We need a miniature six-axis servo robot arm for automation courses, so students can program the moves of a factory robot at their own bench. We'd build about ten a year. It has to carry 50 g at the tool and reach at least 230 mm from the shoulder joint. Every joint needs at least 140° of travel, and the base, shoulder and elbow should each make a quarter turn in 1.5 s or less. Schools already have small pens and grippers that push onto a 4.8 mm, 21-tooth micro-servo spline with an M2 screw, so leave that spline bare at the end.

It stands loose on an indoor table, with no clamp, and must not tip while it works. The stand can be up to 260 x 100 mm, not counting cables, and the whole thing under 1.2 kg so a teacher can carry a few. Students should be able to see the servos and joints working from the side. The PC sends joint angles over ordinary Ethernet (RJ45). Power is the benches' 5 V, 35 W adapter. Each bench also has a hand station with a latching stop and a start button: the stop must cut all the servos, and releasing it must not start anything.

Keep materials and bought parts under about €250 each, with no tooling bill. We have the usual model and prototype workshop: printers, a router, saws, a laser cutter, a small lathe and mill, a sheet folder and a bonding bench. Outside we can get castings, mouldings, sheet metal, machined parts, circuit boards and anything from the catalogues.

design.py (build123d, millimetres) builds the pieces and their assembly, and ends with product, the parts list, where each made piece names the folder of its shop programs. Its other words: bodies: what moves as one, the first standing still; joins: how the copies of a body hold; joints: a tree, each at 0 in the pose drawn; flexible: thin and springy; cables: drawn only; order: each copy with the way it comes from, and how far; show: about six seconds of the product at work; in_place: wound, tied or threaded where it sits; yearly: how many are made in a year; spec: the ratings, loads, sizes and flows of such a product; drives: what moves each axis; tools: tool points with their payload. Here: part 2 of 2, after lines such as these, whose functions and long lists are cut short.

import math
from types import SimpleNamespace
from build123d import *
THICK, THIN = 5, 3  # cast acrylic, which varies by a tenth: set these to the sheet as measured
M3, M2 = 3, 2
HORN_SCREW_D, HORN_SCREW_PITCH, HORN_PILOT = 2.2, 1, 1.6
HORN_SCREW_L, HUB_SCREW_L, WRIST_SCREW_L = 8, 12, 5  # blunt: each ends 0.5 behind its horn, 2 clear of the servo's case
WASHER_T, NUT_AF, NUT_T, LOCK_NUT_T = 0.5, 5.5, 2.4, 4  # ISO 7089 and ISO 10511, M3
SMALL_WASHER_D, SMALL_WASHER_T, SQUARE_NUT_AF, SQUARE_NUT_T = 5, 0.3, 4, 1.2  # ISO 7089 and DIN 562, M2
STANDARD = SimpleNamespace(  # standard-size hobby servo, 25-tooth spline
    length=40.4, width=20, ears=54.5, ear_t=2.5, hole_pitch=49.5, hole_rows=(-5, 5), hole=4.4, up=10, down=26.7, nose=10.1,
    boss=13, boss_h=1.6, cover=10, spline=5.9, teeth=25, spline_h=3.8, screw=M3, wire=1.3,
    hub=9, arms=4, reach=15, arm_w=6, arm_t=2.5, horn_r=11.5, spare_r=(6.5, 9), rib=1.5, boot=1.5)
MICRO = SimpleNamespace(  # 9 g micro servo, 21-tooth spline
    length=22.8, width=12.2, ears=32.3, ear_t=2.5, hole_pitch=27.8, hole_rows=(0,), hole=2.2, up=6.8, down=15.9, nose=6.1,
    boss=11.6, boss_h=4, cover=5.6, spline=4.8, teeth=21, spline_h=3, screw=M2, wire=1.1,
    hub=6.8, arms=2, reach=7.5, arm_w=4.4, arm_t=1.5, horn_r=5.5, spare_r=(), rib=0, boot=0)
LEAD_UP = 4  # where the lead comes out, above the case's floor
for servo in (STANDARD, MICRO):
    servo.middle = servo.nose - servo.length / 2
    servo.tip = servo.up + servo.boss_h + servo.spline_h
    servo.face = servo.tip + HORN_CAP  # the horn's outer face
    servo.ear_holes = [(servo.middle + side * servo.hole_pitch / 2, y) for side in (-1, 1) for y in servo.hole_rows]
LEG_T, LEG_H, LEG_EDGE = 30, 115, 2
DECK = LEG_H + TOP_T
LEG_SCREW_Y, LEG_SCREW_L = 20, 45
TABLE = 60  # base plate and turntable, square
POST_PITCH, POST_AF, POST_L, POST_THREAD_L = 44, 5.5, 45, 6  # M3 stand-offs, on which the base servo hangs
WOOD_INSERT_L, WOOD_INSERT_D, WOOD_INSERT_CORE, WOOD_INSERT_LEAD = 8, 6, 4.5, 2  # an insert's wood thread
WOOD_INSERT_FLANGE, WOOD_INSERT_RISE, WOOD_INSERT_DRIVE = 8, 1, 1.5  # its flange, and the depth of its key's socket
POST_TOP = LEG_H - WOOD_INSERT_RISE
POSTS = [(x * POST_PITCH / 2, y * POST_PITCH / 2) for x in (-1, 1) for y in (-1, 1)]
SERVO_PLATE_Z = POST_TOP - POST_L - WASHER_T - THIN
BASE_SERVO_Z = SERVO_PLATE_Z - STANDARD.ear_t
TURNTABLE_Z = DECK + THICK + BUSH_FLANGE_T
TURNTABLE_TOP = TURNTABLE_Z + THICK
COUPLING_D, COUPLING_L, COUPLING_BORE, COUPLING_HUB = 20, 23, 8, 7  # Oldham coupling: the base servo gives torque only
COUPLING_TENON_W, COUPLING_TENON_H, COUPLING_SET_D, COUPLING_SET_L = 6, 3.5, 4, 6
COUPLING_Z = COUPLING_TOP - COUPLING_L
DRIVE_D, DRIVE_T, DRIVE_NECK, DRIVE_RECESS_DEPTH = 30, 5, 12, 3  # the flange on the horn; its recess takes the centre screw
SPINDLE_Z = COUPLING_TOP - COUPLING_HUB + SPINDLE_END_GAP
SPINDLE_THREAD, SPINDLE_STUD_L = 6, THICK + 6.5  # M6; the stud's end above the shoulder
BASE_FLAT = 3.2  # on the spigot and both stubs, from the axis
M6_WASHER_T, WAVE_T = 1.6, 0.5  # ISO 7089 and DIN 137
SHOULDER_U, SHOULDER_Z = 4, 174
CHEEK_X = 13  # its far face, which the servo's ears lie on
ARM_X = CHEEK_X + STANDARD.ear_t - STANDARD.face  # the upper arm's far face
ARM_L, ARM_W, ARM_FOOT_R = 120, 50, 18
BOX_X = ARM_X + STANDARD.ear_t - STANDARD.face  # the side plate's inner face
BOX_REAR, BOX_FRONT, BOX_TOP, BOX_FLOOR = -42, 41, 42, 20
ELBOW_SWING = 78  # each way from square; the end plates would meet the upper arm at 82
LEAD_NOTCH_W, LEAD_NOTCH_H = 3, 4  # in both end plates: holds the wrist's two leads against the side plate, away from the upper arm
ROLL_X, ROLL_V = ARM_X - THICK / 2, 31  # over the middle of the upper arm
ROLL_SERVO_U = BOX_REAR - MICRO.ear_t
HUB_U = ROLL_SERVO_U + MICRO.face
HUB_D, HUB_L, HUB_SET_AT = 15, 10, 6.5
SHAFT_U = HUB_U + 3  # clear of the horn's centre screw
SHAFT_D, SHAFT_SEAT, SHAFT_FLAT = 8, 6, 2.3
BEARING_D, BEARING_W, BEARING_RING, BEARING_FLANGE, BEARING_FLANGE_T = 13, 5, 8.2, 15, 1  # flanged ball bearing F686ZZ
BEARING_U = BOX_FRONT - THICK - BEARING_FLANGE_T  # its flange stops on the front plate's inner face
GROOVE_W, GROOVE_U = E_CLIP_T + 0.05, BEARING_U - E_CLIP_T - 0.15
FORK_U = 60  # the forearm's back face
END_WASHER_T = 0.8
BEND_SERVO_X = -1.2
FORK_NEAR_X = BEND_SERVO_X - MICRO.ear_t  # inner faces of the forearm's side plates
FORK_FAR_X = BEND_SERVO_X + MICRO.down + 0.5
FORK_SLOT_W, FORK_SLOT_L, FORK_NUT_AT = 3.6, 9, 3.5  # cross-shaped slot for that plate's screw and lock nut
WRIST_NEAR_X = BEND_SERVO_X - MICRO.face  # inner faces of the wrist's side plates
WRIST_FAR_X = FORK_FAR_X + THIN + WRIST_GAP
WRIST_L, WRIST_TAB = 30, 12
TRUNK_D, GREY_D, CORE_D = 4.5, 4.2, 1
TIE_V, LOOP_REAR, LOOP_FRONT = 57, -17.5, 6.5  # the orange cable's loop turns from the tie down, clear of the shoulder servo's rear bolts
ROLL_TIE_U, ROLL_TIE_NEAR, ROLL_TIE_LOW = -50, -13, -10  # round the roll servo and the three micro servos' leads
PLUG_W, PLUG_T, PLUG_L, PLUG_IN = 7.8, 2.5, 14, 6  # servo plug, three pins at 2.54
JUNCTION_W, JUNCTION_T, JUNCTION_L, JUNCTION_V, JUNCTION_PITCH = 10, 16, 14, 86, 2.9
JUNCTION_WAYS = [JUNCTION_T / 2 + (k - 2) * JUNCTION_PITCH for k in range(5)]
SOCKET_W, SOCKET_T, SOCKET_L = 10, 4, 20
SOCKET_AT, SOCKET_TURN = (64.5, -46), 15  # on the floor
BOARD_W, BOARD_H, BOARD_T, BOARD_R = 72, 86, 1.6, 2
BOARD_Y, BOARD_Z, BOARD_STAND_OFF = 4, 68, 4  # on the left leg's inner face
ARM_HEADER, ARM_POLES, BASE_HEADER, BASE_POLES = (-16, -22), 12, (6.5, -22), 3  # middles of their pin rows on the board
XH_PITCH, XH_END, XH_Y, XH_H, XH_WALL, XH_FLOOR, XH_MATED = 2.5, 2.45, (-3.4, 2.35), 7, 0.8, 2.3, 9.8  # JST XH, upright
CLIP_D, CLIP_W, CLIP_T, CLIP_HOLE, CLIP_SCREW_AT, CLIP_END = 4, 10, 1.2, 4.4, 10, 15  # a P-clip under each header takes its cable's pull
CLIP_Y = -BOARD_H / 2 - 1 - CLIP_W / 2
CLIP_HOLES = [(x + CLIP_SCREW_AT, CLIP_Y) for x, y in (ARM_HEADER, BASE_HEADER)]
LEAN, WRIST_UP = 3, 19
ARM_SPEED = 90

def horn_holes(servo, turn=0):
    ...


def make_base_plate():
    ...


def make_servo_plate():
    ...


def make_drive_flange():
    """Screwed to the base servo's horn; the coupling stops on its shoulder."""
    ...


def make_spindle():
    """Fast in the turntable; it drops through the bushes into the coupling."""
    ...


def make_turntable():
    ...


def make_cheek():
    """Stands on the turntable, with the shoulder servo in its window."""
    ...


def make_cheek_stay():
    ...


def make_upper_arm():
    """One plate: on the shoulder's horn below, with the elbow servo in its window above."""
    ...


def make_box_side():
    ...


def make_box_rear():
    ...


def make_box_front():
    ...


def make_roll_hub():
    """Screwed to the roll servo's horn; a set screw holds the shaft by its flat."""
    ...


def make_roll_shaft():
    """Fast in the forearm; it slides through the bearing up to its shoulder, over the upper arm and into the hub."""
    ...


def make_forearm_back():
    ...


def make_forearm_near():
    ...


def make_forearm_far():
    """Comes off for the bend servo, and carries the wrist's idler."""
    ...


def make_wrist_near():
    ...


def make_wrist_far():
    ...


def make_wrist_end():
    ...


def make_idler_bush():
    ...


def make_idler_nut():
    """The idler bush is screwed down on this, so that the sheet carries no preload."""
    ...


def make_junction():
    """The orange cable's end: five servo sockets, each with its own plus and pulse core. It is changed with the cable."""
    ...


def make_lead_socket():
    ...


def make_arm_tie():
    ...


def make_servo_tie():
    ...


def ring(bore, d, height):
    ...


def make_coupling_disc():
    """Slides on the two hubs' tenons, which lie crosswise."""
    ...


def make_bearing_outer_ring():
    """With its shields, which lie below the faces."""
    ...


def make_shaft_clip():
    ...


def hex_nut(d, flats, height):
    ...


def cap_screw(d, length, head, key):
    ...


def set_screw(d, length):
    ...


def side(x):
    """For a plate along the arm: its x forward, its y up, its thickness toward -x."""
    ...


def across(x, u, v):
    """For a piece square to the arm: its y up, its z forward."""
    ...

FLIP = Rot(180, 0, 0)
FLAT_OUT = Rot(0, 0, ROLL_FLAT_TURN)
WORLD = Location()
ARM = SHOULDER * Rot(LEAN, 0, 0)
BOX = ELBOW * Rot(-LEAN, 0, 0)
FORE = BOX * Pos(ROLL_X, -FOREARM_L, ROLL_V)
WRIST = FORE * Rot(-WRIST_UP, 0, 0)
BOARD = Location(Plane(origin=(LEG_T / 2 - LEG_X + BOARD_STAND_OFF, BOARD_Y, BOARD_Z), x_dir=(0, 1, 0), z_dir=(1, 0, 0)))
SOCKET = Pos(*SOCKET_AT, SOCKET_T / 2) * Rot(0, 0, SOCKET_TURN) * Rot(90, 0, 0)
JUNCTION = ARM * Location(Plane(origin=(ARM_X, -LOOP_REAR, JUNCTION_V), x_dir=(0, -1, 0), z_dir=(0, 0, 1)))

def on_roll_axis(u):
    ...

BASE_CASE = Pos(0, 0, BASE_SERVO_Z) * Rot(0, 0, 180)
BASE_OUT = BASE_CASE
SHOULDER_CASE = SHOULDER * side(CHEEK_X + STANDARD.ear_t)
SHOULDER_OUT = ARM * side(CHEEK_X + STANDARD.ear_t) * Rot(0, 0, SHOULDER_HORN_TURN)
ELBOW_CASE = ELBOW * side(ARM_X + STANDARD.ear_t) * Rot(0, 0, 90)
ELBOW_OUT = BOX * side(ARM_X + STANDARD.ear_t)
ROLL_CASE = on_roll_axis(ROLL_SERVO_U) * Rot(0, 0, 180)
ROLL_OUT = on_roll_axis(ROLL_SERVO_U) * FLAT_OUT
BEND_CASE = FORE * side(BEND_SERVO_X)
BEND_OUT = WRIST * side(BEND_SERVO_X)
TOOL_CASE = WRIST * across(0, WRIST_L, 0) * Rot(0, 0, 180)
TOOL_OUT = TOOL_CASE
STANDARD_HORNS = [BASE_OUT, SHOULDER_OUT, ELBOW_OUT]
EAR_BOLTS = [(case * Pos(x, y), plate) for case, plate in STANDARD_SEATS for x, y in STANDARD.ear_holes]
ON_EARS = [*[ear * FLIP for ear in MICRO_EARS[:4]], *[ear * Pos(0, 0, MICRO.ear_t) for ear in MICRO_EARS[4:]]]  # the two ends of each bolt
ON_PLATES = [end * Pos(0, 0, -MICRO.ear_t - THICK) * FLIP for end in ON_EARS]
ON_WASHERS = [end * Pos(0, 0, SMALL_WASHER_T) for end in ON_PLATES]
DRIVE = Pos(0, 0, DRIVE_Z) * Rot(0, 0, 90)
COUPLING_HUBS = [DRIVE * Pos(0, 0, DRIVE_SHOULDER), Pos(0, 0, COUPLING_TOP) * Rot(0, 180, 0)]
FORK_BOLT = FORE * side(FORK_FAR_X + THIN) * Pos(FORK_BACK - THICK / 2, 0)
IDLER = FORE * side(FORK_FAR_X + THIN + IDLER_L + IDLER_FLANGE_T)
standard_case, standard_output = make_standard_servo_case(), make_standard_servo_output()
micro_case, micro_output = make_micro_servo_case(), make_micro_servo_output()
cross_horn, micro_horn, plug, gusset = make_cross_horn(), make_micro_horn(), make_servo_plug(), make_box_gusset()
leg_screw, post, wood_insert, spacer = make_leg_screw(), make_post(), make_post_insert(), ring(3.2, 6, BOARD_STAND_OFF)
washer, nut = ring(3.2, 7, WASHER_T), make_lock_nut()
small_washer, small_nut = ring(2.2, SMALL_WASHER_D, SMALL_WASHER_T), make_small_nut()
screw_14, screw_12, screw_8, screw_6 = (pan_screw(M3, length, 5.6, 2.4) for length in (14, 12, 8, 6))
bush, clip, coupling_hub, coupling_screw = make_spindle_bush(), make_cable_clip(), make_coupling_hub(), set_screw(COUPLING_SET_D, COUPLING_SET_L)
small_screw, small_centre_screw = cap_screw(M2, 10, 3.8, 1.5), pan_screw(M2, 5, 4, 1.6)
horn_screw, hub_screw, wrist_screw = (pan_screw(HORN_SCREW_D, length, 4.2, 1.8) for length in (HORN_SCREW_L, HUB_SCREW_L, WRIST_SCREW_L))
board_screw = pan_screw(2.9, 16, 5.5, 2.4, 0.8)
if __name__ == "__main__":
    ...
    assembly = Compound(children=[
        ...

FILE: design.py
        *[BOARD * Pos(x, y, 2 * CLIP_T + WASHER_T) * board_screw for x, y in CLIP_HOLES],  # Board screw
        Pos(0, 0, DECK) * make_base_plate(),  # Base plate-1
        Pos(0, 0, DECK + THICK) * bush,  # Spindle bush-1
        Pos(0, 0, LEG_H) * FLIP * bush,  # Spindle bush-2
        *[Pos(x, y, LEG_H) * FLIP * wood_insert for x, y in POSTS],  # Post insert
        *[Pos(x, y, POST_TOP) * FLIP * post for x, y in POSTS],  # Post
        *[Pos(x, y, z) * washer for z in (SERVO_PLATE_Z + THIN, SERVO_PLATE_Z - WASHER_T) for x, y in POSTS],  # Post washer
        *[Pos(x, y, SERVO_PLATE_Z - WASHER_T) * FLIP * screw_8 for x, y in POSTS],  # Post screw
        Pos(0, 0, SERVO_PLATE_Z) * make_servo_plate(),  # Servo plate-1

        BASE_CASE * standard_case,  # Standard servo case-1
        BASE_OUT * standard_output,  # Standard servo output-1
        SHOULDER_CASE * standard_case,  # Shoulder servo case-1
        SHOULDER_OUT * standard_output,  # Shoulder servo output-1
        ELBOW_CASE * standard_case,  # Elbow servo case-1
        ELBOW_OUT * standard_output,  # Elbow servo output-1
        *[at * FLIP * washer for at, plate in EAR_BOLTS],  # Head washer
        *[at * FLIP * Pos(0, 0, WASHER_T) * screw_12 for at, plate in EAR_BOLTS if plate == THIN],  # Base ear screw
        *[at * FLIP * Pos(0, 0, WASHER_T) * screw_14 for at, plate in EAR_BOLTS if plate == THICK],  # Ear screw
        *[at * Pos(0, 0, STANDARD.ear_t + plate) * washer for at, plate in EAR_BOLTS],  # Nut washer
        *[at * Pos(0, 0, STANDARD.ear_t + plate + WASHER_T) * nut for at, plate in EAR_BOLTS],  # Ear nut
        *[out * cross_horn for out in STANDARD_HORNS],  # Cross horn
        *[out * Pos(0, 0, STANDARD.face) * screw_6 for out in STANDARD_HORNS],  # Centre screw
        *[out * Pos(x, y, STANDARD.face + t) * horn_screw for out, t in zip(STANDARD_HORNS, (DRIVE_T, THICK, THICK)) for x, y in horn_holes(STANDARD)],  # Horn screw

        DRIVE * make_drive_flange(),  # Drive flange-1
        *[hub * coupling_hub for hub in COUPLING_HUBS],  # Coupling hub
        Pos(0, 0, COUPLING_Z + COUPLING_HUB) * make_coupling_disc(),  # Coupling disc-1
        *[hub * Pos(0, BASE_FLAT + COUPLING_SET_L, COUPLING_HUB / 2) * Rot(-90, 0, 0) * coupling_screw for hub in COUPLING_HUBS],  # Coupling screw
        Pos(0, 0, SPINDLE_Z) * make_spindle(),  # Spindle-1
        Pos(0, 0, TURNTABLE_Z) * make_turntable(),  # Turntable-1
        Pos(0, 0, TURNTABLE_TOP) * ring(6.4, 12, M6_WASHER_T),  # Wide washer-1
        Pos(0, 0, TURNTABLE_TOP + M6_WASHER_T) * ring(6.4, 12, WAVE_T),  # Spindle spring washer-1
        Pos(0, 0, TURNTABLE_TOP + M6_WASHER_T + WAVE_T) * hex_nut(SPINDLE_THREAD, 10, 3),  # Spindle nut-1
        Pos(0, 0, TURNTABLE_TOP) * side(CHEEK_X) * make_cheek(),  # Cheek-1
        across(CHEEK_X, TABLE / 2 - THICK, TURNTABLE_TOP) * make_cheek_stay(),  # Cheek stay-1

        ARM * side(ARM_X) * make_upper_arm(),  # Upper arm-1
        JUNCTION * make_junction(),  # Junction-1
        *[JUNCTION * Pos(0, y, JUNCTION_L - PLUG_IN) * plug for y in JUNCTION_WAYS],  # Servo plug
        ARM * Location(Plane(origin=(ARM_X, 0, TIE_V), x_dir=(0, -1, 0), z_dir=(0, 0, 1))) * make_arm_tie(),  # Arm tie-1

        BOX * side(BOX_X) * make_box_side(),  # Box side-1
        on_roll_axis(BOX_REAR) * make_box_rear(),  # Box rear-1
        on_roll_axis(BOX_FRONT - THICK) * make_box_front(),  # Box front-1
        BOX * Pos(BOX_X, -BOX_REAR - THICK, BOX_TOP) * FLIP * gusset,  # Box gusset-1
        BOX * Pos(BOX_X, THICK - BOX_FRONT, BOX_TOP - THIN) * gusset,  # Box gusset-2
        on_roll_axis(ROLL_TIE_U) * make_servo_tie(),  # Servo tie-1

        *[case * micro_case for case in (ROLL_CASE, BEND_CASE, TOOL_CASE)],  # Micro servo case
        *[out * micro_output for out in (ROLL_OUT, BEND_OUT, TOOL_OUT)],  # Micro servo output
        *[end * small_screw for end in ON_WASHERS[:4] + ON_EARS[4:]],  # Small screw
        *[end * small_washer for end in ON_PLATES],  # Small washer
        *[end * small_nut for end in ON_EARS[:4] + ON_WASHERS[4:]],  # Small nut
        *[out * micro_horn for out in (ROLL_OUT, BEND_OUT)],  # Micro horn
        *[out * Pos(0, 0, MICRO.face) * small_centre_screw for out in (ROLL_OUT, BEND_OUT)],  # Small centre screw

        on_roll_axis(HUB_U) * FLAT_OUT * make_roll_hub(),  # Roll hub-1
        *[on_roll_axis(HUB_U + HUB_L) * FLAT_OUT * Pos(x, y) * hub_screw for x, y in horn_holes(MICRO)],  # Hub screw
        on_roll_axis(HUB_U + HUB_SET_AT) * FLAT_OUT * Rot(-90, 0, 0) * Pos(0, 0, SHAFT_FLAT + 5) * set_screw(M3, 5),  # Set screw-1
        on_roll_axis(SHAFT_U) * FLAT_OUT * make_roll_shaft(),  # Roll shaft-1
        on_roll_axis(BEARING_U) * make_bearing_outer_ring(),  # Bearing outer ring-1
        on_roll_axis(BEARING_U) * ring(SHAFT_SEAT, BEARING_RING, BEARING_W),  # Bearing inner ring-1
        on_roll_axis(GROOVE_U) * make_shaft_clip(),  # Shaft clip-1
        on_roll_axis(FORK_U) * make_forearm_back(),  # Forearm back-1
        on_roll_axis(FORK_U + THICK) * ring(3.2, 9, END_WASHER_T),  # End washer-1
        on_roll_axis(FORK_U + THICK + END_WASHER_T) * ring(3.2, 7, WAVE_T),  # Shaft spring washer-1
        on_roll_axis(FORK_U + THICK + END_WASHER_T + WAVE_T) * cap_screw(M3, 8, 5.5, 2.5),  # Shaft screw-1
        FORE * side(FORK_NEAR_X) * make_forearm_near(),  # Forearm near-1
        FORE * side(FORK_FAR_X + THIN) * make_forearm_far(),  # Forearm far-1
        FORK_BOLT * FLIP * washer,  # Fork washer-1
        FORK_BOLT * FLIP * Pos(0, 0, WASHER_T) * screw_12,  # Fork screw-1
        FORK_BOLT * Pos(0, 0, THIN + FORK_NUT_AT) * nut,  # Fork nut-1
        FORE * side(FORK_FAR_X) * FLIP * make_idler_nut(),  # Idler nut-1
        IDLER * make_idler_bush(),  # Idler bush-1
        IDLER * FLIP * screw_8,  # Idler screw-1

        WRIST * side(WRIST_NEAR_X) * make_wrist_near(),  # Wrist near-1
        WRIST * side(WRIST_FAR_X + THIN) * make_wrist_far(),  # Wrist far-1
        WRIST * across(0, WRIST_L - THICK, 0) * make_wrist_end(),  # Wrist end-1
        *[BEND_OUT * Pos(x, y, MICRO.face + THIN) * wrist_screw for x, y in horn_holes(MICRO)],  # Wrist screw

        SOCKET * make_lead_socket(),  # Lead socket-1
        SOCKET * Pos(0, 0, SOCKET_L - PLUG_IN) * plug,  # Servo plug-6
    ])


# ================================================================ product
def copies(name, first, last):
    return [f"{name}-{k}" for k in range(first, last + 1)]


def point(frame, x=0, u=0, v=0):
    return list((frame * Pos(x, -u, v)).position)


def way(frame, x, u, v):
    return list(((frame * Pos(x, -u, v)).position - frame.position).normalized())


def thread(d, pitch, start, end, male=False):
    return {"male": male, "d": d, "pitch": pitch, "from": list(start), "to": list(end)}


def plate(folder):
    return {"folder": folder, "material": "acrylic", "finish": SMOKED}


def lathe_piece(folder, **more):
    return {"folder": folder, "material": "aluminium 6061-T6", "finish": "aluminium", **more}


def servo_pair(name, bought, s, case, output, grams):
    pitch = {M3: 0.5, M2: 0.4}[s.screw]
    return {f"{name} case": {"bought": bought, "material": "ABS", "finish": case, "grams": grams - 1},
            f"{name} output": {"bought": bought, "material": output[0], "finish": output[1], "grams": 1,
                               "threads": [thread(s.screw, pitch, (0, 0, s.tip), (0, 0, s.tip - s.screw - 2.5))]}}


def blunt_screw(length):
    return {"bought": f"thread-forming screw for plastics {HORN_SCREW_D} x {length}, pan head, blunt end", "material": "steel", "finish": "zinc steel",
            "threads": [thread(HORN_SCREW_D, -HORN_SCREW_PITCH, (0, 0, 0), (0, 0, -length), male=True)]}


def xh_pair(name, poles):
    housing = {"material": "pa66", "finish": "white plastic", "grams": poles / 10}
    return {f"{name} header": {"bought": f"board header JST B{poles}B-XH-A, keyed, 3 A a contact", **housing},
            f"{name} plug": {"bought": f"crimp plug JST XHP-{poles}, keyed, 3 A a contact", **housing}}


def put(names, come_from, travel):
    return {"put": [names] if isinstance(names, str) else names, "from": come_from, "travel": travel}


def ear_screws(k):
    return copies("Base ear screw", 1, 4) if k == 1 else copies("Ear screw", 4 * k - 7, 4 * k - 4)


def bolt_in(case, output, k, ears_side):
    """Standard servo number k goes into its window from the side of its ears, and is bolted."""
    four, other_side = (4 * k - 3, 4 * k), [-c for c in ears_side]
    return [put([case, output], ears_side, 25), put(copies("Head washer", *four), ears_side, 30), put(ear_screws(k), ears_side, 45),
            put(copies("Nut washer", *four), other_side, 15), put(copies("Ear nut", *four), other_side, 15)]


def bolts(k):
    return ear_screws(k) + [c for name in ("Head washer", "Nut washer", "Ear nut") for c in copies(name, 4 * k - 3, 4 * k)]


def small_bolts(k):
    return [c for name in ("Small screw", "Small washer", "Small nut") for c in copies(name, 2 * k - 1, 2 * k)]


def bolt_in_micro(k, ears_side, heads_side):
    """The washers lie on the plate, and the nuts beside the case."""
    two, plate_side, nuts_side = (2 * k - 1, 2 * k), [-c for c in ears_side], [-c for c in heads_side]
    return [put([f"Micro servo case-{k}", f"Micro servo output-{k}"], ears_side, 35), put(copies("Small washer", *two), plate_side, 20),
            put(copies("Small screw", *two), heads_side, 20), put(copies("Small nut", *two), nuts_side, 20)]


def horn(k):
    return [f"Cross horn-{k}", f"Centre screw-{k}", *copies("Horn screw", 4 * k - 3, 4 * k)]


SMOKED, TREATED = "#554d30 clear", "#b2a266 pine"
OLDHAM = "Oldham coupling 20 x 23, bores 8, set screws M4, no backlash, 1.2 N m, takes 1 mm of offset and 2 degrees"
F686 = "flanged ball bearing F686ZZ 6 x 13 x 5, flange 15 x 1"
UP, DOWN, NEAR, FAR, FRONT, REAR = [0, 0, 1], [0, 0, -1], [-1, 0, 0], [1, 0, 0], [0, -1, 0], [0, 1, 0]
TOOL_WAY = way(WRIST, 0, 1, 0)
ALONG_X, ALONG_U, ALONG_V = (1, 0, 0), (0, 1, 0), (0, 0, 1)
FRAMES = {"stand": WORLD, "turntable": WORLD, "upper arm": ARM, "elbow box": BOX, "forearm": FORE, "wrist": WRIST}


def cable(d, finish, stations):
    """Stations are (body, place, heading), as x, u, v in that body's frame."""
    return {"d": d, "finish": finish, "through": [[body, point(FRAMES[body], *at), way(FRAMES[body], *heading)] for body, at, heading, *_ in stations]}


def lead(d, stations):
    """A flat servo lead: ground, plus and pulse side by side. A station may end with the way its width lies."""
    wires, width = [[], [], []], Vector()
    for body, at, heading, *lies in stations:
        frame = FRAMES[body]
        along = Vector(way(frame, *heading))
        if lies:
            given = Vector(way(frame, *lies[0]))
            width = given if given.dot(width) >= 0 else -given
        width = (width - along * width.dot(along)).normalized()
        for k, wire in enumerate(wires):
            wire.append([body, list(Vector(point(frame, *at)) + width * (k - 1) * d), list(along)])
    return [{"d": d, "finish": f"{colour} plastic", "through": wire} for colour, wire in zip(("black", "red", "white"), wires)]


def into_plug(k):
    return "upper arm", (ARM_X + JUNCTION_WAYS[k], LOOP_REAR, PLUG_TOP), (0, 0, -1), ALONG_U


def over_elbow(k):
    """Lead k of three comes forward through the tie under the roll servo's far end. Its free loop to the plug lies on the far side, clear of all plates."""
    step = k * (MICRO.wire + 0.3)
    return [("elbow box", (5 + 1.5 * step, ROLL_TIE_U, TIED_V), (1, 1.2, 0), ALONG_V), ("elbow box", (20, -43 - step, TIED_V), (1, 0, 0)),
            ("elbow box", (40 + step, -27, 14), (0, 1, -0.6)), ("upper arm", (26, -19 - step, ARM_L + 1), (-1, 0, 0), ALONG_V),
            ("upper arm", (ARM_X + JUNCTION_WAYS[k] + 4, LOOP_REAR - step, ARM_L + 1 - 2 * step), (-1, 0, -0.5), ALONG_U), into_plug(k)]


def through_box(k):
    """Wrist lead k runs along the side plate through both notches and the tie, and crosses behind the box, where the upper arm never comes."""
    step = k * (MICRO.wire + 0.3)
    x, v = BOX_X + LEAD_NOTCH_W - 0.8 - step, BOX_FLOOR + LEAD_NOTCH_H / 2
    return [*[("elbow box", (x, u, v), (0, -1, 0), ALONG_V) for u in (BOX_FRONT + 1, BOX_FRONT - THICK - 1)], ("elbow box", (x, 0, TIED_V), (0, -1, 0)),
            *[("elbow box", (x, u, v), (0, -1, 0)) for u in (BOX_REAR + THICK + 1, BOX_REAR - 1)], ("elbow box", (x + 1.5, ROLL_TIE_U, TIED_V), (0.45, -1, 0)),
            ("elbow box", (ROLL_X, ROLL_TIE_U - 5 - step, TIED_V), (1, 0, 0)), *over_elbow(k)]


def on_board(x, y, z, heading):
    """A station in the board's own coordinates."""
    return "stand", (BOARD.position.X + z, -BOARD_Y - x, BOARD_Z + y), (heading[2], -heading[0], heading[1])


def through_clip(header):
    return [on_board(header[0], y, CLIP_T + CLIP_D / 2, (0, -1, 0)) for y in (JACKET_Y, CLIP_Y - CLIP_W / 2)]


def cores(header, poles):
    """From their plug the cores arch over, and gather in the jacket above its clip."""
    (x, y), top, wires = header, BOARD_T + XH_MATED, []
    for k in range(poles):
        out = (k - (poles - 1) / 2) * XH_PITCH
        wires.append(cable(CORE_D, "black plastic", [
            on_board(x + out, y, top, (0, 0, 1)), on_board(x + 0.85 * out, y - 6, top + 4, (-out / 35, -1, 0)),
            on_board(x + out / 10, JACKET_Y, CLIP_T + CLIP_D / 2 + (-1) ** k * CORE_D / 2, (0, -1, 0))]))
    return wires


TIED_V, JACKET_Y = ROLL_V + ROLL_TIE_LOW + 2, CLIP_Y + CLIP_W / 2 + 2
PLUG_TOP = JUNCTION_V + JUNCTION_L - PLUG_IN + PLUG_L
TRUNK_X = ARM_X + TRUNK_D / 2 + 0.2
LOOP_MIDDLE, LOOP_R = (LOOP_REAR + LOOP_FRONT) / 2, (LOOP_FRONT - LOOP_REAR) / 2
STANDARD_LEAD, MICRO_LEAD = STANDARD.down - LEAD_UP, MICRO.down - LEAD_UP  # below the ears
SOCKET_WAY = (math.sin(math.radians(SOCKET_TURN)), math.cos(math.radians(SOCKET_TURN)), 0)
SOCKET_END = (SOCKET_AT[0], -SOCKET_AT[1], SOCKET_T / 2)
PLUG_END = tuple(c + w * (SOCKET_L - PLUG_IN + PLUG_L) for c, w in zip(SOCKET_END, SOCKET_WAY))
WRAP_START = ("stand", (54, 31, 18), (1, 0.3, 0.75))
WRAP_END = ("stand", (78, 52, 37), (1, 0.62, 0.1))
CABLES = [
    cable(TRUNK_D, "#f0641e plastic", [
        *through_clip(ARM_HEADER), ("stand", (-62, 12, 2.5), (1, 0.2, 0)), ("stand", (-32, 20, 2.5), (1, 0.3, 0)), ("stand", (-4, 23, 2.5), (1, -0.2, 0)),
        ("stand", (25, 8, 2.5), (1, -0.7, 0)), ("stand", (56, -22, 3.5), (0.7, -1, 0.1)), ("stand", (62, -58, 45), (-0.15, -0.25, 1)), ("stand", (50, -64, 130), (-0.15, 0, 1)),
        ("upper arm", (19, -43, 56), (-0.25, 0.6, 1)), ("upper arm", (TRUNK_X + 5, LOOP_MIDDLE, TIE_V + 6 + LOOP_R), (-0.3, 1, 0)),
        ("upper arm", (TRUNK_X, LOOP_FRONT, TIE_V + 5), (0, 0, -1)), ("upper arm", (TRUNK_X, LOOP_FRONT, TIE_V), (0, 0, -1)),
        ("upper arm", (TRUNK_X, LOOP_MIDDLE, TIE_V - LOOP_R), (0, -1, 0)), ("upper arm", (TRUNK_X, LOOP_REAR, TIE_V), (0, 0, 1)),
        ("upper arm", (TRUNK_X, LOOP_REAR, JUNCTION_V), (0, 0, 1))]),
    cable(GREY_D, "grey plastic", [
        *through_clip(BASE_HEADER), ("stand", (-62, -16, 2.2), (1, -0.5, 0)), ("stand", (30, -68, 2.2), (1, -0.55, 0)), ("stand", (160, -180, 2.2), (1, -1, 0)),
        ("stand", (250, -224, 2.2), (1, 0.1, 0)), ("stand", (300, -184, 2.2), (0.65, 1, 0)), ("stand", (350, -97, 2.2), (0.5, 1, 0)), ("stand", (384, 0, 2.2), (0, 1, 0)),
        ("stand", (330, 72, 2.2), (-1, 0.35, 0)), ("stand", (223, 71, 3), (-1, -0.1, 0.03)), ("stand", (140, 66, 26), (-1, -0.08, 0.3)),
        (*WRAP_END[:2], [-c for c in WRAP_END[2]]), (*WRAP_START[:2], [-c for c in WRAP_START[2]])]),
    *cores(ARM_HEADER, ARM_POLES), *cores(BASE_HEADER, BASE_POLES),
    cable(GREY_D + 0.8, "yellow plastic", [WRAP_START, WRAP_END]),
    *lead(STANDARD.wire, [  # the grey cable's three cores
        ("stand", SOCKET_END, [-c for c in SOCKET_WAY], ALONG_X), ("stand", (58, 33, 3), (-0.6, -1, 0.15)), ("stand", (49, 27, 9), (-0.4, 0.1, 1)), WRAP_START]),
    *lead(STANDARD.wire, [  # base
        ("stand", (-STANDARD.nose, 0, BASE_SERVO_Z - STANDARD_LEAD), (-1, 0, 0), ALONG_U), ("stand", (-27, 10, 32), (-0.3, 0.6, -1)), ("stand", (-23, 38, 3), (0.35, 1, -0.2)),
        ("stand", (-10, 59, 1.5), (0.65, 1, 0), (1, -0.65, 0.3)), ("stand", (10, 86, 1.5), (1, 0.7, 0)), ("stand", (40, 94, 1.5), (1, 0, 0)), ("stand", (67, 90, 2), (1, -0.5, 0)),
        ("stand", PLUG_END, [-c for c in SOCKET_WAY], ALONG_X)]),
    *lead(STANDARD.wire, [  # shoulder: its bow behind the arm pays out as the arm leans forward
        ("turntable", (CHEEK_X + STANDARD.ear_t + STANDARD_LEAD, SHOULDER_U + STANDARD.nose, SHOULDER_Z), (0, 1, 0), ALONG_V),
        ("turntable", (35, 20, SHOULDER_Z - 7), (-0.3, 0, -1)), ("turntable", (29, 8, SHOULDER_Z - 13), (-0.2, -1, 0), ALONG_X),
        ("turntable", (33, -32, SHOULDER_Z - 12), (0.4, -1, 0.2)), ("turntable", (45, -54, SHOULDER_Z), (0.7, -1, 1)),
        ("upper arm", (41, -42, 64), (-0.7, 1, 1), ALONG_U), ("upper arm", (ARM_X + JUNCTION_WAYS[4] + 10, LOOP_REAR, PLUG_TOP + 1), (0, 0, 1)),
        ("upper arm", (ARM_X + JUNCTION_WAYS[4] + 5, LOOP_REAR, PLUG_TOP + 6), (-1, 0, 0)), into_plug(4)]),
    *lead(STANDARD.wire, [  # elbow
        ("upper arm", (ARM_X + STANDARD.ear_t + STANDARD_LEAD, 0, ARM_L + STANDARD.nose), (0, 0, 1), ALONG_U),
        ("upper arm", (20, -8, ARM_L + 17), (-0.5, -1, 0)), ("upper arm", (13, -16, ARM_L + 6), (-0.35, -0.25, -1)), into_plug(3)]),
    *lead(MICRO.wire, [  # roll
        ("elbow box", (ROLL_X - MICRO.nose, ROLL_SERVO_U - MICRO_LEAD, ROLL_V), (-1, 0, 0), ALONG_V),
        ("elbow box", (ROLL_X - 11, -60.5, ROLL_V - 0.5), (0, -1, -0.2)), ("elbow box", (ROLL_X - 5, -64.5, ROLL_V - 3.5), (1, 0, -0.4)),
        ("elbow box", (2, -59, TIED_V), (1, 1.1, 0), ALONG_V), *over_elbow(2)]),
    *lead(MICRO.wire, [  # bend: both wrist leads arch out to the near side, with slack for the whole of roll and bend
        ("forearm", (BEND_SERVO_X + MICRO_LEAD, MICRO.nose, 0), (0, 1, 0), ALONG_V), ("forearm", (9.5, 9.5, 4.5), (-0.2, 0, 1)),
        ("forearm", (7, 0, 9.5), (-0.4, -1, 0.15)), ("forearm", (-20, -24, 21), (-0.2, -1, -0.4), (0.6, 0, -1)),
        ("elbow box", (-19, 57, 38), (0.5, -0.9, -1)), *through_box(0)]),
    *lead(MICRO.wire, [  # tool
        ("wrist", (-MICRO.nose, WRIST_L - MICRO_LEAD, 0), (-1, 0, 0), ALONG_V), ("wrist", (-12, 15, 6), (-0.1, -0.5, 1)),
        ("forearm", (-34, -8, 26), (-0.6, -1, -0.3), (0.6, 0, -1)), ("elbow box", (-24, 61, 36), (0.9, -1, -0.8)), *through_box(1)]),
]

product = {
    "name": "Miniature six-axis servo arm",
    "yearly": 10,
    "pieces": {
        "Top board": {"folder": "top_board", "material": "plywood", "finish": "pine"},
        "Left leg": {"folder": "left_leg", "material": "pine", "finish": TREATED},
        "Right leg": {"folder": "right_leg", "material": "pine", "finish": TREATED},
        "Base plate": plate("base_plate"),
        "Servo plate": plate("servo_plate"),
        "Turntable": plate("turntable"),
        "Cheek": plate("cheek"),
        "Cheek stay": plate("cheek_stay"),
        "Upper arm": plate("upper_arm"),
        "Box side": plate("box_side"),
        "Box rear": plate("box_rear"),
        "Box front": plate("box_front"),
        "Box gusset": plate("box_gusset"),
        "Forearm back": plate("forearm_back"),
        "Forearm near": plate("forearm_near"),
        "Forearm far": plate("forearm_far"),
        "Wrist near": plate("wrist_near"),
        "Wrist far": plate("wrist_far"),
        "Wrist end": plate("wrist_end"),
        "Drive flange": lathe_piece("drive_flange"),
        "Spindle": lathe_piece("spindle"),
        "Roll hub": lathe_piece("roll_hub"),
        "Roll shaft": lathe_piece("roll_shaft"),
        "Idler bush": {"folder": "idler_bush", "material": "brass C360", "finish": "brass"},
        "Idler nut": {"folder": "idler_nut", "material": "brass C360", "finish": "brass"},
        "Controller": {"folder": "controller", "material": "FR4", "finish": "green plastic"},
        **servo_pair("Standard servo", "standard RC servo 40 g, plastic gears, 0.4 N m, 5 V 1 A", STANDARD, "black plastic", ("PA6", "white plastic"), 40),
        **servo_pair("Shoulder servo", "standard RC servo 60 g, digital, metal gears, ball bearings, 1.4 N m, 5 V 1.9 A", STANDARD, "black plastic", ("brass", "brass"), 60),
        **servo_pair("Elbow servo", "standard RC servo 50 g, metal gears, ball bearings, 0.8 N m, 5 V 1.5 A", STANDARD, "black plastic", ("brass", "brass"), 50),
        **servo_pair("Micro servo", "micro RC servo 9 g, plastic gears, 0.15 N m, 5 V 0.7 A", MICRO, "#1858d8 plastic", ("acetal (POM)", "white plastic"), 9),
        "Cross horn": {"bought": "cross horn for a 25-tooth spline, 30 across", "material": "PA6", "finish": "black plastic", "grams": 1.2},
        "Micro horn": {"bought": "double horn for a 21-tooth spline, 15 across", "material": "PA6", "finish": "white plastic", "grams": 0.2},
        "Spindle bush": {"bought": "flanged plain bush 14 x 16 x 8, flange 22, plastic", "material": "filled pa6 with solid lubricant", "finish": "dark grey plastic", "grams": 0.8},
        "Coupling hub": {"bought": OLDHAM, "material": "aluminium 6061-T6", "finish": "aluminium", "grams": 5.5,
                         "threads": [thread(COUPLING_SET_D, 0.7, (0, COUPLING_D / 2, COUPLING_HUB / 2), (0, COUPLING_BORE / 2, COUPLING_HUB / 2))]},
        "Coupling disc": {"bought": OLDHAM, "material": "acetal (POM)", "finish": "black plastic", "grams": 2.8},
        "Coupling screw": {"bought": "ISO4026 M4x6"},  # with a locking patch on its thread
        "Bearing outer ring": {"bought": F686, "material": "bearing steel 100Cr6", "finish": "steel", "grams": 2.1},
        "Bearing inner ring": {"bought": F686, "material": "bearing steel 100Cr6", "finish": "steel", "grams": 0.9},
        "Shaft clip": {"bought": "DIN6799 5"},
        **xh_pair("Arm", ARM_POLES),
        **xh_pair("Base", BASE_POLES),
        "Junction": {"bought": "junction block, five keyed 3-pin sockets 2.54 mm, 3 A a contact", "material": "PBT-GF30", "finish": "black plastic", "grams": 3},
        "Lead socket": {"bought": "keyed 3-pin lead socket 2.54 mm, 3 A", "material": "PBT-GF30", "finish": "black plastic", "grams": 0.8},
        "Servo plug": {"bought": "keyed 3-pin lead plug 2.54 mm, 3 A", "material": "PBT-GF30", "finish": "black plastic", "grams": 0.4},
        "Arm tie": {"bought": "cable tie 3.6 x 200, nylon, 180 N", "material": "pa66", "finish": "white plastic", "grams": 0.8, "flexible": True},
        "Servo tie": {"bought": "cable tie 3.6 x 140, nylon, 180 N", "material": "pa66", "finish": "white plastic", "grams": 0.6, "flexible": True},
        "Cable clip": {"bought": "nylon P-clip 4 mm, 10 wide, M4, black", "material": "pa6", "finish": "black plastic", "grams": 0.55, "flexible": True},
        "Clip washer": {"bought": "ISO7089 M3"},
        "Board spacer": {"bought": "round spacer M3 x 4, bore 3.2, outside 6, nylon", "material": "pa6", "finish": "natural white nylon", "grams": 0.1},
        "Leg screw": {"bought": "WOOD 4x45"},
        "Board screw": {"bought": "TAPPING 2.9x16"},
        "Post": {"bought": "male-female hexagon standoff M3 x 45 + 6, 5.5 across flats, brass, nickel-plated", "material": "brass", "finish": "nickel", "grams": 10,
                 "threads": [thread(M3, 0.5, (0, 0, 0), (0, 0, -POST_THREAD_L), male=True), thread(M3, 0.5, (0, 0, POST_L), (0, 0, POST_L - POST_THREAD_L))]},
        "Post insert": {"bought": "screw-in nut for wood M3 x 8, flanged, outer thread 6 x 2", "material": "zinc alloy", "finish": "zinc", "grams": 0.7,
                        "threads": [thread(M3, 0.5, (0, 0, WOOD_INSERT_RISE - WOOD_INSERT_L), (0, 0, WOOD_INSERT_RISE - WOOD_INSERT_DRIVE)),
                                    thread(WOOD_INSERT_D, -WOOD_INSERT_LEAD, (0, 0, 0), (0, 0, WOOD_INSERT_RISE - WOOD_INSERT_L), male=True)]},
        "Post washer": {"bought": "ISO7089 M3"},
        "Post screw": {"bought": "ISO7045 M3x8"},  # with a locking patch on its thread
        "Base ear screw": {"bought": "ISO7045 M3x12"},
        "Ear screw": {"bought": "ISO7045 M3x14"},
        "Head washer": {"bought": "ISO7089 M3"},
        "Nut washer": {"bought": "ISO7089 M3"},
        "Ear nut": {"bought": "ISO10511 M3"},
        "Centre screw": {"bought": "ISO7045 M3x6"},
        "Horn screw": blunt_screw(HORN_SCREW_L),  # cuts its thread right through the horn's arm, 30 N each at stall
        "Wide washer": {"bought": "ISO7089 M6"},
        "Spindle spring washer": {"bought": "DIN137 M6"},
        "Spindle nut": {"bought": "ISO4035 M6"},
        "Small screw": {"bought": "ISO4762 M2x10", "finish": "zinc steel"},  # with a locking patch on its thread
        "Small washer": {"bought": "ISO7089 M2"},
        "Small nut": {"bought": "thin square nut M2, DIN 562, 4 x 1.2, zinc steel", "material": "steel", "finish": "zinc steel", "grams": 0.12,
                      "threads": [thread(M2, 0.4, (0, 0, 0), (0, 0, SQUARE_NUT_T))]},
        "Fork screw": {"bought": "ISO7045 M3x12"},
        "Fork washer": {"bought": "ISO7089 M3"},
        "Fork nut": {"bought": "ISO10511 M3"},
        "Small centre screw": {"bought": "ISO7045 M2x5"},
        "Hub screw": blunt_screw(HUB_SCREW_L),
        "Wrist screw": blunt_screw(WRIST_SCREW_L),
        "Set screw": {"bought": "ISO4026 M3x5"},  # with a locking patch on its thread
        "End washer": {"bought": "large or penny washer ISO7093 M3, 9 x 0.8, zinc steel", "material": "steel", "finish": "zinc steel", "grams": 0.35},
        "Shaft spring washer": {"bought": "DIN137 M3"},
        "Shaft screw": {"bought": "ISO4762 M3x8"},
        "Idler screw": {"bought": "ISO7045 M3x8"},
    },

    "bodies": {
        "stand": ["Top board-1"],
        "turntable": ["Standard servo output-1", *horn(1), "Drive flange-1", *copies("Coupling hub", 1, 2), "Coupling disc-1", *copies("Coupling screw", 1, 2),
                      "Spindle-1", "Turntable-1", "Wide washer-1", "Spindle spring washer-1", "Spindle nut-1",
                      "Cheek-1", "Cheek stay-1", "Shoulder servo case-1", *bolts(2)],
        "upper arm": ["Shoulder servo output-1", *horn(2), "Upper arm-1", "Elbow servo case-1", *bolts(3), "Junction-1", *copies("Servo plug", 1, 5), "Arm tie-1"],
        "elbow box": ["Elbow servo output-1", *horn(3), "Box side-1", "Box rear-1", "Box front-1", *copies("Box gusset", 1, 2), "Bearing outer ring-1",
                      "Micro servo case-1", *small_bolts(1), "Servo tie-1"],
        "forearm": ["Micro servo output-1", "Micro horn-1", "Small centre screw-1", "Roll hub-1", *copies("Hub screw", 1, 2), "Set screw-1", "Roll shaft-1",
                    "Bearing inner ring-1", "Shaft clip-1", "End washer-1", "Shaft spring washer-1", "Shaft screw-1",
                    "Forearm back-1", "Forearm near-1", "Forearm far-1", "Fork screw-1", "Fork washer-1", "Fork nut-1",
                    "Micro servo case-2", *small_bolts(2), "Idler nut-1", "Idler bush-1", "Idler screw-1"],
        "wrist": ["Micro servo output-2", "Micro horn-2", "Small centre screw-2", *copies("Wrist screw", 1, 2), "Wrist near-1", "Wrist far-1", "Wrist end-1",
                  "Micro servo case-3", *small_bolts(3)],
        "tool spline": ["Micro servo output-3"],
    },
    # Cut and drilled plates are annealed for two hours at 80 C before any cement touches them; the steps leave that out
    "joins": [  # glue is two-part acrylic cement between plates, epoxy on wood and metal, and foam tape under the junction
        ["Base plate-1", "Top board-1", "glue"], ["Spindle bush-1", "Base plate-1", "press"], ["Spindle bush-2", "Top board-1", "press"],
        ["Arm header-1", "Controller-1", "solder"], ["Arm plug-1", "Arm header-1", "press"],
        ["Base header-1", "Controller-1", "solder"], ["Base plug-1", "Base header-1", "press"],
        ["Spindle-1", "Turntable-1", "glue"], ["Cheek-1", "Turntable-1", "glue"], ["Cheek stay-1", "Turntable-1", "glue"], ["Cheek stay-1", "Cheek-1", "glue"],
        ["Box rear-1", "Box side-1", "glue"], ["Box front-1", "Box side-1", "glue"],
        ["Box gusset-1", "Box side-1", "glue"], ["Box gusset-1", "Box rear-1", "glue"], ["Box gusset-2", "Box side-1", "glue"], ["Box gusset-2", "Box front-1", "glue"],
        ["Bearing outer ring-1", "Box front-1", "glue"], ["Shaft clip-1", "Roll shaft-1", "snap"], ["Roll shaft-1", "Forearm back-1", "glue"],
        ["Forearm near-1", "Forearm back-1", "glue"], ["Idler nut-1", "Forearm far-1", "glue"],
        ["Wrist near-1", "Wrist end-1", "glue"], ["Wrist far-1", "Wrist end-1", "glue"],
        ["Junction-1", "Upper arm-1", "glue"], *[[plug, "Junction-1", "press"] for plug in copies("Servo plug", 1, 5)], ["Servo plug-6", "Lead socket-1", "press"],
        ["Arm tie-1", "Upper arm-1", "tie"], ["Servo tie-1", "Micro servo case-1", "tie"],
    ],
    "joints": [
        {"name": "base", "type": "hinge", "on": "stand", "moves": "turntable", "at": [0, 0, TURNTABLE_Z], "axis": UP, "range": [-90, 90]},
        {"name": "shoulder", "type": "hinge", "on": "turntable", "moves": "upper arm", "at": point(ARM, ARM_X), "axis": FAR, "range": [-90 - LEAN, 90 - LEAN]},
        {"name": "elbow", "type": "hinge", "on": "upper arm", "moves": "elbow box", "at": point(BOX, BOX_X), "axis": FAR, "range": [LEAN - ELBOW_SWING, LEAN + ELBOW_SWING]},
        {"name": "roll", "type": "hinge", "on": "elbow box", "moves": "forearm", "at": point(BOX, ROLL_X, BEARING_U, ROLL_V), "axis": FRONT, "range": [-80, 80]},
        {"name": "bend", "type": "hinge", "on": "forearm", "moves": "wrist", "at": point(FORE), "axis": FAR, "range": [WRIST_UP - 80, WRIST_UP + 80]},
        {"name": "tool", "type": "hinge", "on": "wrist", "moves": "tool spline", "at": point(WRIST, 0, WRIST_L + MICRO.up), "axis": TOOL_WAY, "range": [-80, 80]},
    ],
    # Peak is the servo's stall torque at 5 V, rated a third of it; at full reach and payload the shoulder holds 0.40 and the elbow 0.12.
    # The three big servos could run at 275 to 315 degrees a second. The controller keeps them to ARM_SPEED, reached in a quarter of a second.
    "drives": [
        {"joint": "base", "by": ["Standard servo case-1", "Standard servo output-1"], "rated": 0.13, "peak": 0.4, "speed": ARM_SPEED},
        {"joint": "shoulder", "by": ["Shoulder servo case-1", "Shoulder servo output-1"], "rated": 0.46, "peak": 1.4, "speed": ARM_SPEED},
        {"joint": "elbow", "by": ["Elbow servo case-1", "Elbow servo output-1"], "rated": 0.27, "peak": 0.8, "speed": ARM_SPEED},
        *[{"joint": joint, "by": [f"Micro servo case-{k}", f"Micro servo output-{k}"], "rated": 0.05, "peak": 0.15, "speed": 500}
          for k, joint in enumerate(("roll", "bend", "tool"), 1)],
    ],
    "tools": [{"on": "Micro servo output-3", "at": point(WRIST, 0, WRIST_L + MICRO.tip), "payload_kg": 0.05}],
    # Supply: an outside adapter, 5 V 7 A, whose keyed plug latches in the controller's header J1.
    #   Logic rail 4.7 V, 0.3 A: fuse F1, diode D2, microcontroller A1; from it 3.3 V, 0.18 A (U2) for the Ethernet chip U1 and its socket J4.
    #   D2 keeps A1's USB supply from the relay and the servos.
    #   Servo rail 5 V, 6.5 A with all stalled: the 10 A relay K1, then a resettable fuse for each servo (F2 to F7), which trips under its plug's 3 A.
    # Stop: an outside hand station on a 1.5 m lead at J5, beyond the arm's reach, with a latching mushroom stop and a start button
    #   Start pulls K1 in, and K1 holds itself. The stop, a pulled plug or a power cut drops it and cuts all six servos; releasing the stop starts nothing.
    #   A1 reads the rail on its pin A0: when that falls it drops its job and its pulses, and sends none until the PC asks it to home.
    # Each servo holds its own driver and potentiometer, and has no brake. Pulses come from A1 through 220 ohms:
    #   base (1 A stalled, fuse 1.1): D3, header J3, grey cable 3 x 0.34 mm2, floor socket, its own lead;
    #   shoulder (1.9 A, fuse 1.6), elbow (1.5 A, 1.35), roll, bend and tool (0.7 A, 0.75 each): D4 to D8, header J2, orange cable
    #   (0.25 mm2 for the two grounds and the plus of shoulder and elbow, 0.08 for the other eight), junction on the upper arm, their own leads.
    #   The bend and tool servos' leads are lengthened to 330 by soldered, sleeved splices, which lie still inside the elbow box
    "cables": CABLES,
    "order": [
        {"put": ["Top board-1"]},
        put("Base plate-1", UP, 10), put("Spindle bush-1", UP, 12), put("Spindle bush-2", DOWN, 15),
        put(copies("Post insert", 1, 4), DOWN, 12), put(copies("Post", 1, 4), DOWN, 12), put(copies("Post washer", 1, 4), DOWN, 10),
        {"group": "base drive", "steps": [
            {"put": ["Servo plate-1"]}, *bolt_in("Standard servo case-1", "Standard servo output-1", 1, DOWN),
            put("Cross horn-1", UP, 10), put("Centre screw-1", UP, 10), put("Drive flange-1", UP, 10), put(copies("Horn screw", 1, 4), UP, 25),
            put(["Coupling hub-1", "Coupling disc-1", "Coupling hub-2"], UP, 12), put("Coupling screw-1", NEAR, 25)]},
        put("@base drive", DOWN, 55), put(copies("Post washer", 5, 8), DOWN, 35), put(copies("Post screw", 1, 4), DOWN, 45),
        {"group": "controller leg", "steps": [
            {"put": ["Left leg-1"]}, put(copies("Board spacer", 1, 6), FAR, 10),
            {"group": "controller", "steps": [{"put": ["Controller-1"]}, put(["Arm header-1", "Base header-1"], FAR, 20)]}, put("@controller", FAR, 10),
            put(["Arm plug-1", "Base plug-1"], FAR, 20),
            put(copies("Cable clip", 1, 2), FAR, 10), put(copies("Clip washer", 1, 2), FAR, 10), put(copies("Board screw", 1, 6), FAR, 20)]},
        put("@controller leg", NEAR, 45), put("Right leg-1", FAR, 35), put(copies("Leg screw", 1, 4), UP, LEG_SCREW_L + 5),
        {"group": "turntable", "steps": [
            {"put": ["Spindle-1"]}, put("Turntable-1", UP, 15), put("Wide washer-1", UP, 10), put("Spindle spring washer-1", UP, 10), put("Spindle nut-1", UP, 10),
            put("Cheek-1", UP, 15), put("Cheek stay-1", UP, 60)]},
        put("@turntable", UP, 35), put("Coupling screw-2", REAR, 45),
        *bolt_in("Shoulder servo case-1", "Shoulder servo output-1", 2, FAR),
        {"group": "upper arm", "steps": [
            {"put": ["Upper arm-1"]}, put("Cross horn-2", FAR, 10), put(copies("Horn screw", 5, 8), NEAR, 15),
            *bolt_in("Elbow servo case-1", "Elbow servo output-1", 3, FAR), put("Junction-1", FAR, 35)]},
        put("@upper arm", NEAR, 45), put("Centre screw-2", NEAR, 15),
        {"group": "elbow box", "steps": [
            {"group": "rear plate", "steps": [{"put": ["Box rear-1"]}, *bolt_in_micro(1, REAR, FRONT)]},
            {"group": "front plate", "steps": [{"put": ["Box front-1"]}, put(["Bearing outer ring-1", "Bearing inner ring-1"], REAR, 10)]},
            {"put": ["Box side-1"]}, put("@rear plate", FAR, 10), put("@front plate", FAR, 10), put(copies("Box gusset", 1, 2), UP, 10),
            put("Cross horn-3", FAR, 35), put(copies("Horn screw", 9, 12), NEAR, 15),
            {"group": "roll hub", "steps": [{"put": ["Roll hub-1"]}, put("Micro horn-1", REAR, 10), put(copies("Hub screw", 1, 2), FRONT, 18)]},
            {"put": ["@roll hub"], "path": [[0, -12, 0], [40, 0, 0]]},
            put("Small centre screw-1", FRONT, 80)]},  # through the bearing, which is also how it comes out when the servo is changed
        put("@elbow box", NEAR, 50), put("Centre screw-3", NEAR, 15),
        {"group": "forearm", "steps": [
            {"put": ["Roll shaft-1"]}, put("Forearm back-1", FRONT, 10), put("End washer-1", FRONT, 10), put("Shaft spring washer-1", FRONT, 10), put("Shaft screw-1", FRONT, 12),
            put("Forearm near-1", NEAR, 10), *bolt_in_micro(2, FAR, NEAR),
            {"group": "far plate", "steps": [{"put": ["Forearm far-1"]}, put("Idler nut-1", FAR, 8)]},
            put("Fork nut-1", REAR, 12), put("@far plate", FAR, 10), put("Fork washer-1", FAR, 10), put("Fork screw-1", FAR, 15)]},
        put("@forearm", FRONT, 75), put("Shaft clip-1", FAR, 25), put("Set screw-1", FAR, 15),
        put("Micro horn-2", NEAR, 10),
        {"group": "wrist", "steps": [
            {"put": ["Wrist end-1"]}, *bolt_in_micro(3, TOOL_WAY, TOOL_WAY), put("Wrist near-1", NEAR, 10), put("Wrist far-1", FAR, 10)]},
        put("@wrist", TOOL_WAY, 35), put(copies("Wrist screw", 1, 2), NEAR, 12), put("Small centre screw-2", NEAR, 12),
        put("Idler bush-1", FAR, 10), put("Idler screw-1", FAR, 12),
        *[{"put": [plug], "path": [[10 * c for c in way(ARM, 0, 0, 1)], [40, 0, 0]]} for plug in copies("Servo plug", 1, 5)],
        {"put": ["Arm tie-1"], "in_place": "tied"}, {"put": ["Servo tie-1"], "in_place": "tied"},
        put("Lead socket-1", UP, 10), put("Servo plug-6", way(SOCKET, 0, 0, 1), 10),
    ],
    "show": [
        {"move": {"base": -50, "shoulder": 30, "elbow": 15, "bend": 60, "tool": 60}, "seconds": 1.4},
        {"move": {"base": -10, "shoulder": -15, "elbow": -20, "roll": 60, "bend": -20, "tool": 0}, "seconds": 1.2},
        {"move": {"base": 60, "shoulder": 10, "elbow": -45, "roll": -60, "bend": 50, "tool": -60}, "seconds": 1.5},
        {"move": {"base": 60, "shoulder": 40, "elbow": 20, "roll": 0, "bend": 45, "tool": 40}, "seconds": 1.3},
        {"move": {"base": 0, "shoulder": 0, "elbow": 0, "roll": 0, "bend": 0, "tool": 0}, "seconds": 1.3},
    ],
    "spec": {"grams": 1070, "volts": 5, "watts": 35},
}
